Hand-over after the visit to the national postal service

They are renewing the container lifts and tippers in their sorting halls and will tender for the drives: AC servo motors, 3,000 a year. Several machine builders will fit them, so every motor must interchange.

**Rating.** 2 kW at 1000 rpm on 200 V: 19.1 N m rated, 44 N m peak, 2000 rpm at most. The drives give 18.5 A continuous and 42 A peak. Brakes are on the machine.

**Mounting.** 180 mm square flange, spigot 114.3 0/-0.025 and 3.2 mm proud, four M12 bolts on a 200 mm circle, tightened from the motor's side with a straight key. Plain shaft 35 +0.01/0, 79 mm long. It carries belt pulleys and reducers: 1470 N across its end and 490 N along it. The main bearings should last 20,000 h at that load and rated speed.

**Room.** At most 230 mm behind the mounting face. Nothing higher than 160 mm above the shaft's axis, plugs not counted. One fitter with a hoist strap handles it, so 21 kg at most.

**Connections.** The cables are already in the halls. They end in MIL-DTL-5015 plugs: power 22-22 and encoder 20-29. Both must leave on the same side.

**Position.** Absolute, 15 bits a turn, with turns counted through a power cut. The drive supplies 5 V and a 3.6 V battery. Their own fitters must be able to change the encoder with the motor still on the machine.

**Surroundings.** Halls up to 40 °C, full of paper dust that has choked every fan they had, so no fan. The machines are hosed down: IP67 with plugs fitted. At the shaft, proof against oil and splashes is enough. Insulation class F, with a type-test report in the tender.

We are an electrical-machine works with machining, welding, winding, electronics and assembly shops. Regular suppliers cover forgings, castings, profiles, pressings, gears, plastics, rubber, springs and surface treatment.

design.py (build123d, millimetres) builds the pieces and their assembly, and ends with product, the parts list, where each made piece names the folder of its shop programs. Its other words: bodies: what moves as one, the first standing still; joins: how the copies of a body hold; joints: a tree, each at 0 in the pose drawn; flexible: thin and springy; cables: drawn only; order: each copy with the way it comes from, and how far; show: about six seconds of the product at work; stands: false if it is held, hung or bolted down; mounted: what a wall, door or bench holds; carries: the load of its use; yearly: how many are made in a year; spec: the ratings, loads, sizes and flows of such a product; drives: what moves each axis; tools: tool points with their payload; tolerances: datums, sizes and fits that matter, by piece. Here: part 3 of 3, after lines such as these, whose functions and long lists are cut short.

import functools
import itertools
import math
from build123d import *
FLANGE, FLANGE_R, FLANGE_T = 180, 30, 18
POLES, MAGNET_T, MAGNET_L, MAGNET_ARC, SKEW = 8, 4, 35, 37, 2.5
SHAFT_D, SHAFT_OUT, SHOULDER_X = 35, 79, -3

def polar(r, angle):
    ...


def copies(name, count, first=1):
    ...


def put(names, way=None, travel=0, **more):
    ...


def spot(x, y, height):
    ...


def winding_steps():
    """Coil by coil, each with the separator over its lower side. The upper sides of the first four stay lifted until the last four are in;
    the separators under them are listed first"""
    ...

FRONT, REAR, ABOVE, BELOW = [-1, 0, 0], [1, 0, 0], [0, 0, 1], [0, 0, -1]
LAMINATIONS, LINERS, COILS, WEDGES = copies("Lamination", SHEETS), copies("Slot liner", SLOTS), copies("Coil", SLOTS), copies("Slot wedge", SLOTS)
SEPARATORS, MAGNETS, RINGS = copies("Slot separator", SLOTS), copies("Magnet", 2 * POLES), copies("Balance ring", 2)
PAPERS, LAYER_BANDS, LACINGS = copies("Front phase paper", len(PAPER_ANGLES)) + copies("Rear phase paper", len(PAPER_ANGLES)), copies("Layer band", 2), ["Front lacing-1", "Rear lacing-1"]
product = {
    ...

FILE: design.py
    # Tie bolts are tightened to 10 N m, M4 screws to 1.2, M3 to 0.4, the clamp screws to 0.9. Every screw without a spring or toothed washer takes thread-locker, which is not listed as a join
    "order": [
        {"group": "rotor", "steps": [
            put("Shaft-1"), put("Rotor core-1", REAR, 135), put("Balance ring-1", FRONT, 130), put("Magnet spacer-1", REAR, 105),
            # The tiles go on unmagnetised; the banded rotor is magnetised and balanced.
            *[put(tile, [0, *polar(1, 360 * k / POLES + MAGNET_ARC / 2 + k // POLES * SKEW)], 15) for k, tile in enumerate(MAGNETS)], put("Balance ring-2", REAR, 60), put("Rotor band-1", in_place="wound"),
            put("Bearing retainer-1", FRONT, 120), put(["Front bearing inner ring-1", "Front bearing outer ring-1"], FRONT, 115), put("Circlip-1", FRONT, 90),
            put(["Rear bearing inner ring-1", "Rear bearing outer ring-1"], REAR, 35), put("Coupling-1", REAR, 15), put("Clamp screw-1", ABOVE, 15),  # a jig sets the coupling's slit to the poles
            put("Front flange-1", FRONT, 115), put(copies("Sealing washer", 4), FRONT, 10), put(copies("Retainer screw", 4), FRONT, 42), put("Shaft seal-1", FRONT, 85), put("O-ring-1", REAR, 160)]},
        {"group": "frame", "steps": [put("Frame-1"), put("Stator pin-1", ABOVE, 12)]},
        {"group": "bracket", "steps": [put("Rear bracket-1"), put("O-ring-2", FRONT, 6), put("Wave spring-1", FRONT, 28)]},
        {"group": "cover", "steps": [put("Encoder cover-1"), put("Signal gasket-1", ABOVE, 10), put("Signal receptacle-1", ABOVE, 20),
                                     put(copies("Toothed washer", 4, 5), ABOVE, 25), put(copies("Receptacle screw", 4, 5), ABOVE, 32)]},
        {"group": "detector", "steps": [put("Detector board-1"), put("Opto sensor-1", REAR, 5), put("Pin header-1", REAR, 8), put("Reticle-1", REAR, 10)]},
        {"group": "spindle", "steps": [
            put("Encoder shaft-1"), put("Turn magnet-1", REAR, 6), put("Gap shim-1", FRONT, 25), put(["Encoder bearing inner ring-2", "Encoder bearing outer ring-2"], FRONT, 25),
            put("Bearing spacer-1", FRONT, 20), put("Preload washer-1", FRONT, 20), put(["Encoder bearing inner ring-1", "Encoder bearing outer ring-1"], FRONT, 20),
            put("Zero pin-1", [0, 1, 0], 10)]},
        # The wave washer holds the preload while the bearings' bond cures. The detector board is turned on its collar for the best signal before its screws are tightened.
        {"group": "encoder", "steps": [
            put("Encoder housing-1"), put(copies("Plate spacer", 2), FRONT, 10), put("Spring plate-1", FRONT, 10), put(copies("Plate screw", 2), FRONT, 14), put("@spindle", REAR, 25),
            put("@detector", REAR, 8), put("Code disc-1", REAR, 10), put(copies("Detector screw", 2), REAR, 16),
            put("Dust ring-1", REAR, 12), put("Emitter-1", REAR, 8), put("Main board-1", REAR, 10), put("Harness socket-1", REAR, 8), put(copies("Board screw", 4), REAR, 18)]},
        put(LAMINATIONS[0]), *[put(sheet, REAR, 2) for sheet in LAMINATIONS[1:]], put(LINERS, REAR, 75),
        *winding_steps(), put(WEDGES, REAR, 95), *[put(piece, in_place="threaded") for piece in LAYER_BANDS + PAPERS], *[put(cord, in_place="tied") for cord in LACINGS],
        # The hot frame is loose on the stack until its pin has found the notch.
        put("@frame", FRONT, 120), put("@rotor", FRONT, 165), put("@bracket", REAR, 45),
        put(copies("Spring washer", 4), REAR, 20), put(copies("Tie bolt", 4), REAR, 165),
        put("Earth lug-1", ABOVE, 10), put("Earth washer-1", ABOVE, 10), put("Earth screw-1", ABOVE, 15), put("Pedestal gasket-1", ABOVE, 10), put("Pedestal-1", ABOVE, 10), put(copies("Pedestal screw", 2), ABOVE, 35),
        put("Power gasket-1", ABOVE, 10), put("Power receptacle-1", ABOVE, 20), put(copies("Toothed washer", 4), ABOVE, 25), put(copies("Receptacle screw", 4), ABOVE, 32),
        # The zero pin enters the coupling's slit. Direct current holds the rotor at its electrical zero while the encoder is turned to its own in the spring plate's slots.
        put(copies("Encoder post", 2), REAR, 10), put("@encoder", REAR, 15), put("Clamp screw-2", ABOVE, 15), put(copies("Plate screw", 2, 3), REAR, 25),
        put("Cover gasket-1", REAR, 45), put("Harness plug-1", ABOVE, 10), put("@cover", REAR, 45), put(copies("Cover screw", 4), REAR, 50),
        put("Rating label-1", ABOVE, 10), put(["Warning label-1", "Encoder tag-1"], REAR, 10), put(["Power cap-1", "Signal cap-1"], ABOVE, 25),
    ],
    "show": [{"move": {"shaft": 1080}, "seconds": 2.5}, {"move": {"shaft": 990}, "seconds": 0.6}, {"move": {"shaft": 900}, "seconds": 0.6}, {"move": {"shaft": 0}, "seconds": 2.3}],
    "stands": False, "mounted": ["Front flange-1"],
    "carries": [{"on": ["Shaft-1"], "newtons": 1470}],
    # IP67 holds with the plugs fitted, and not at the shaft, whose lip seal keeps out oil and splashes
    "spec": {"size": [285, FLANGE, None], "grams": 18500, "volts": 200, "watts": 2000, "ip": 67, "mates": [["Front flange-1", "PCD 200"]],
             "loads": [{"on": "Shaft-1", "newtons": 490, "way": REAR, "at": spot(-SHAFT_OUT, 0, 0)}, {"joint": "shaft", "newton_metres": 44}]},
}
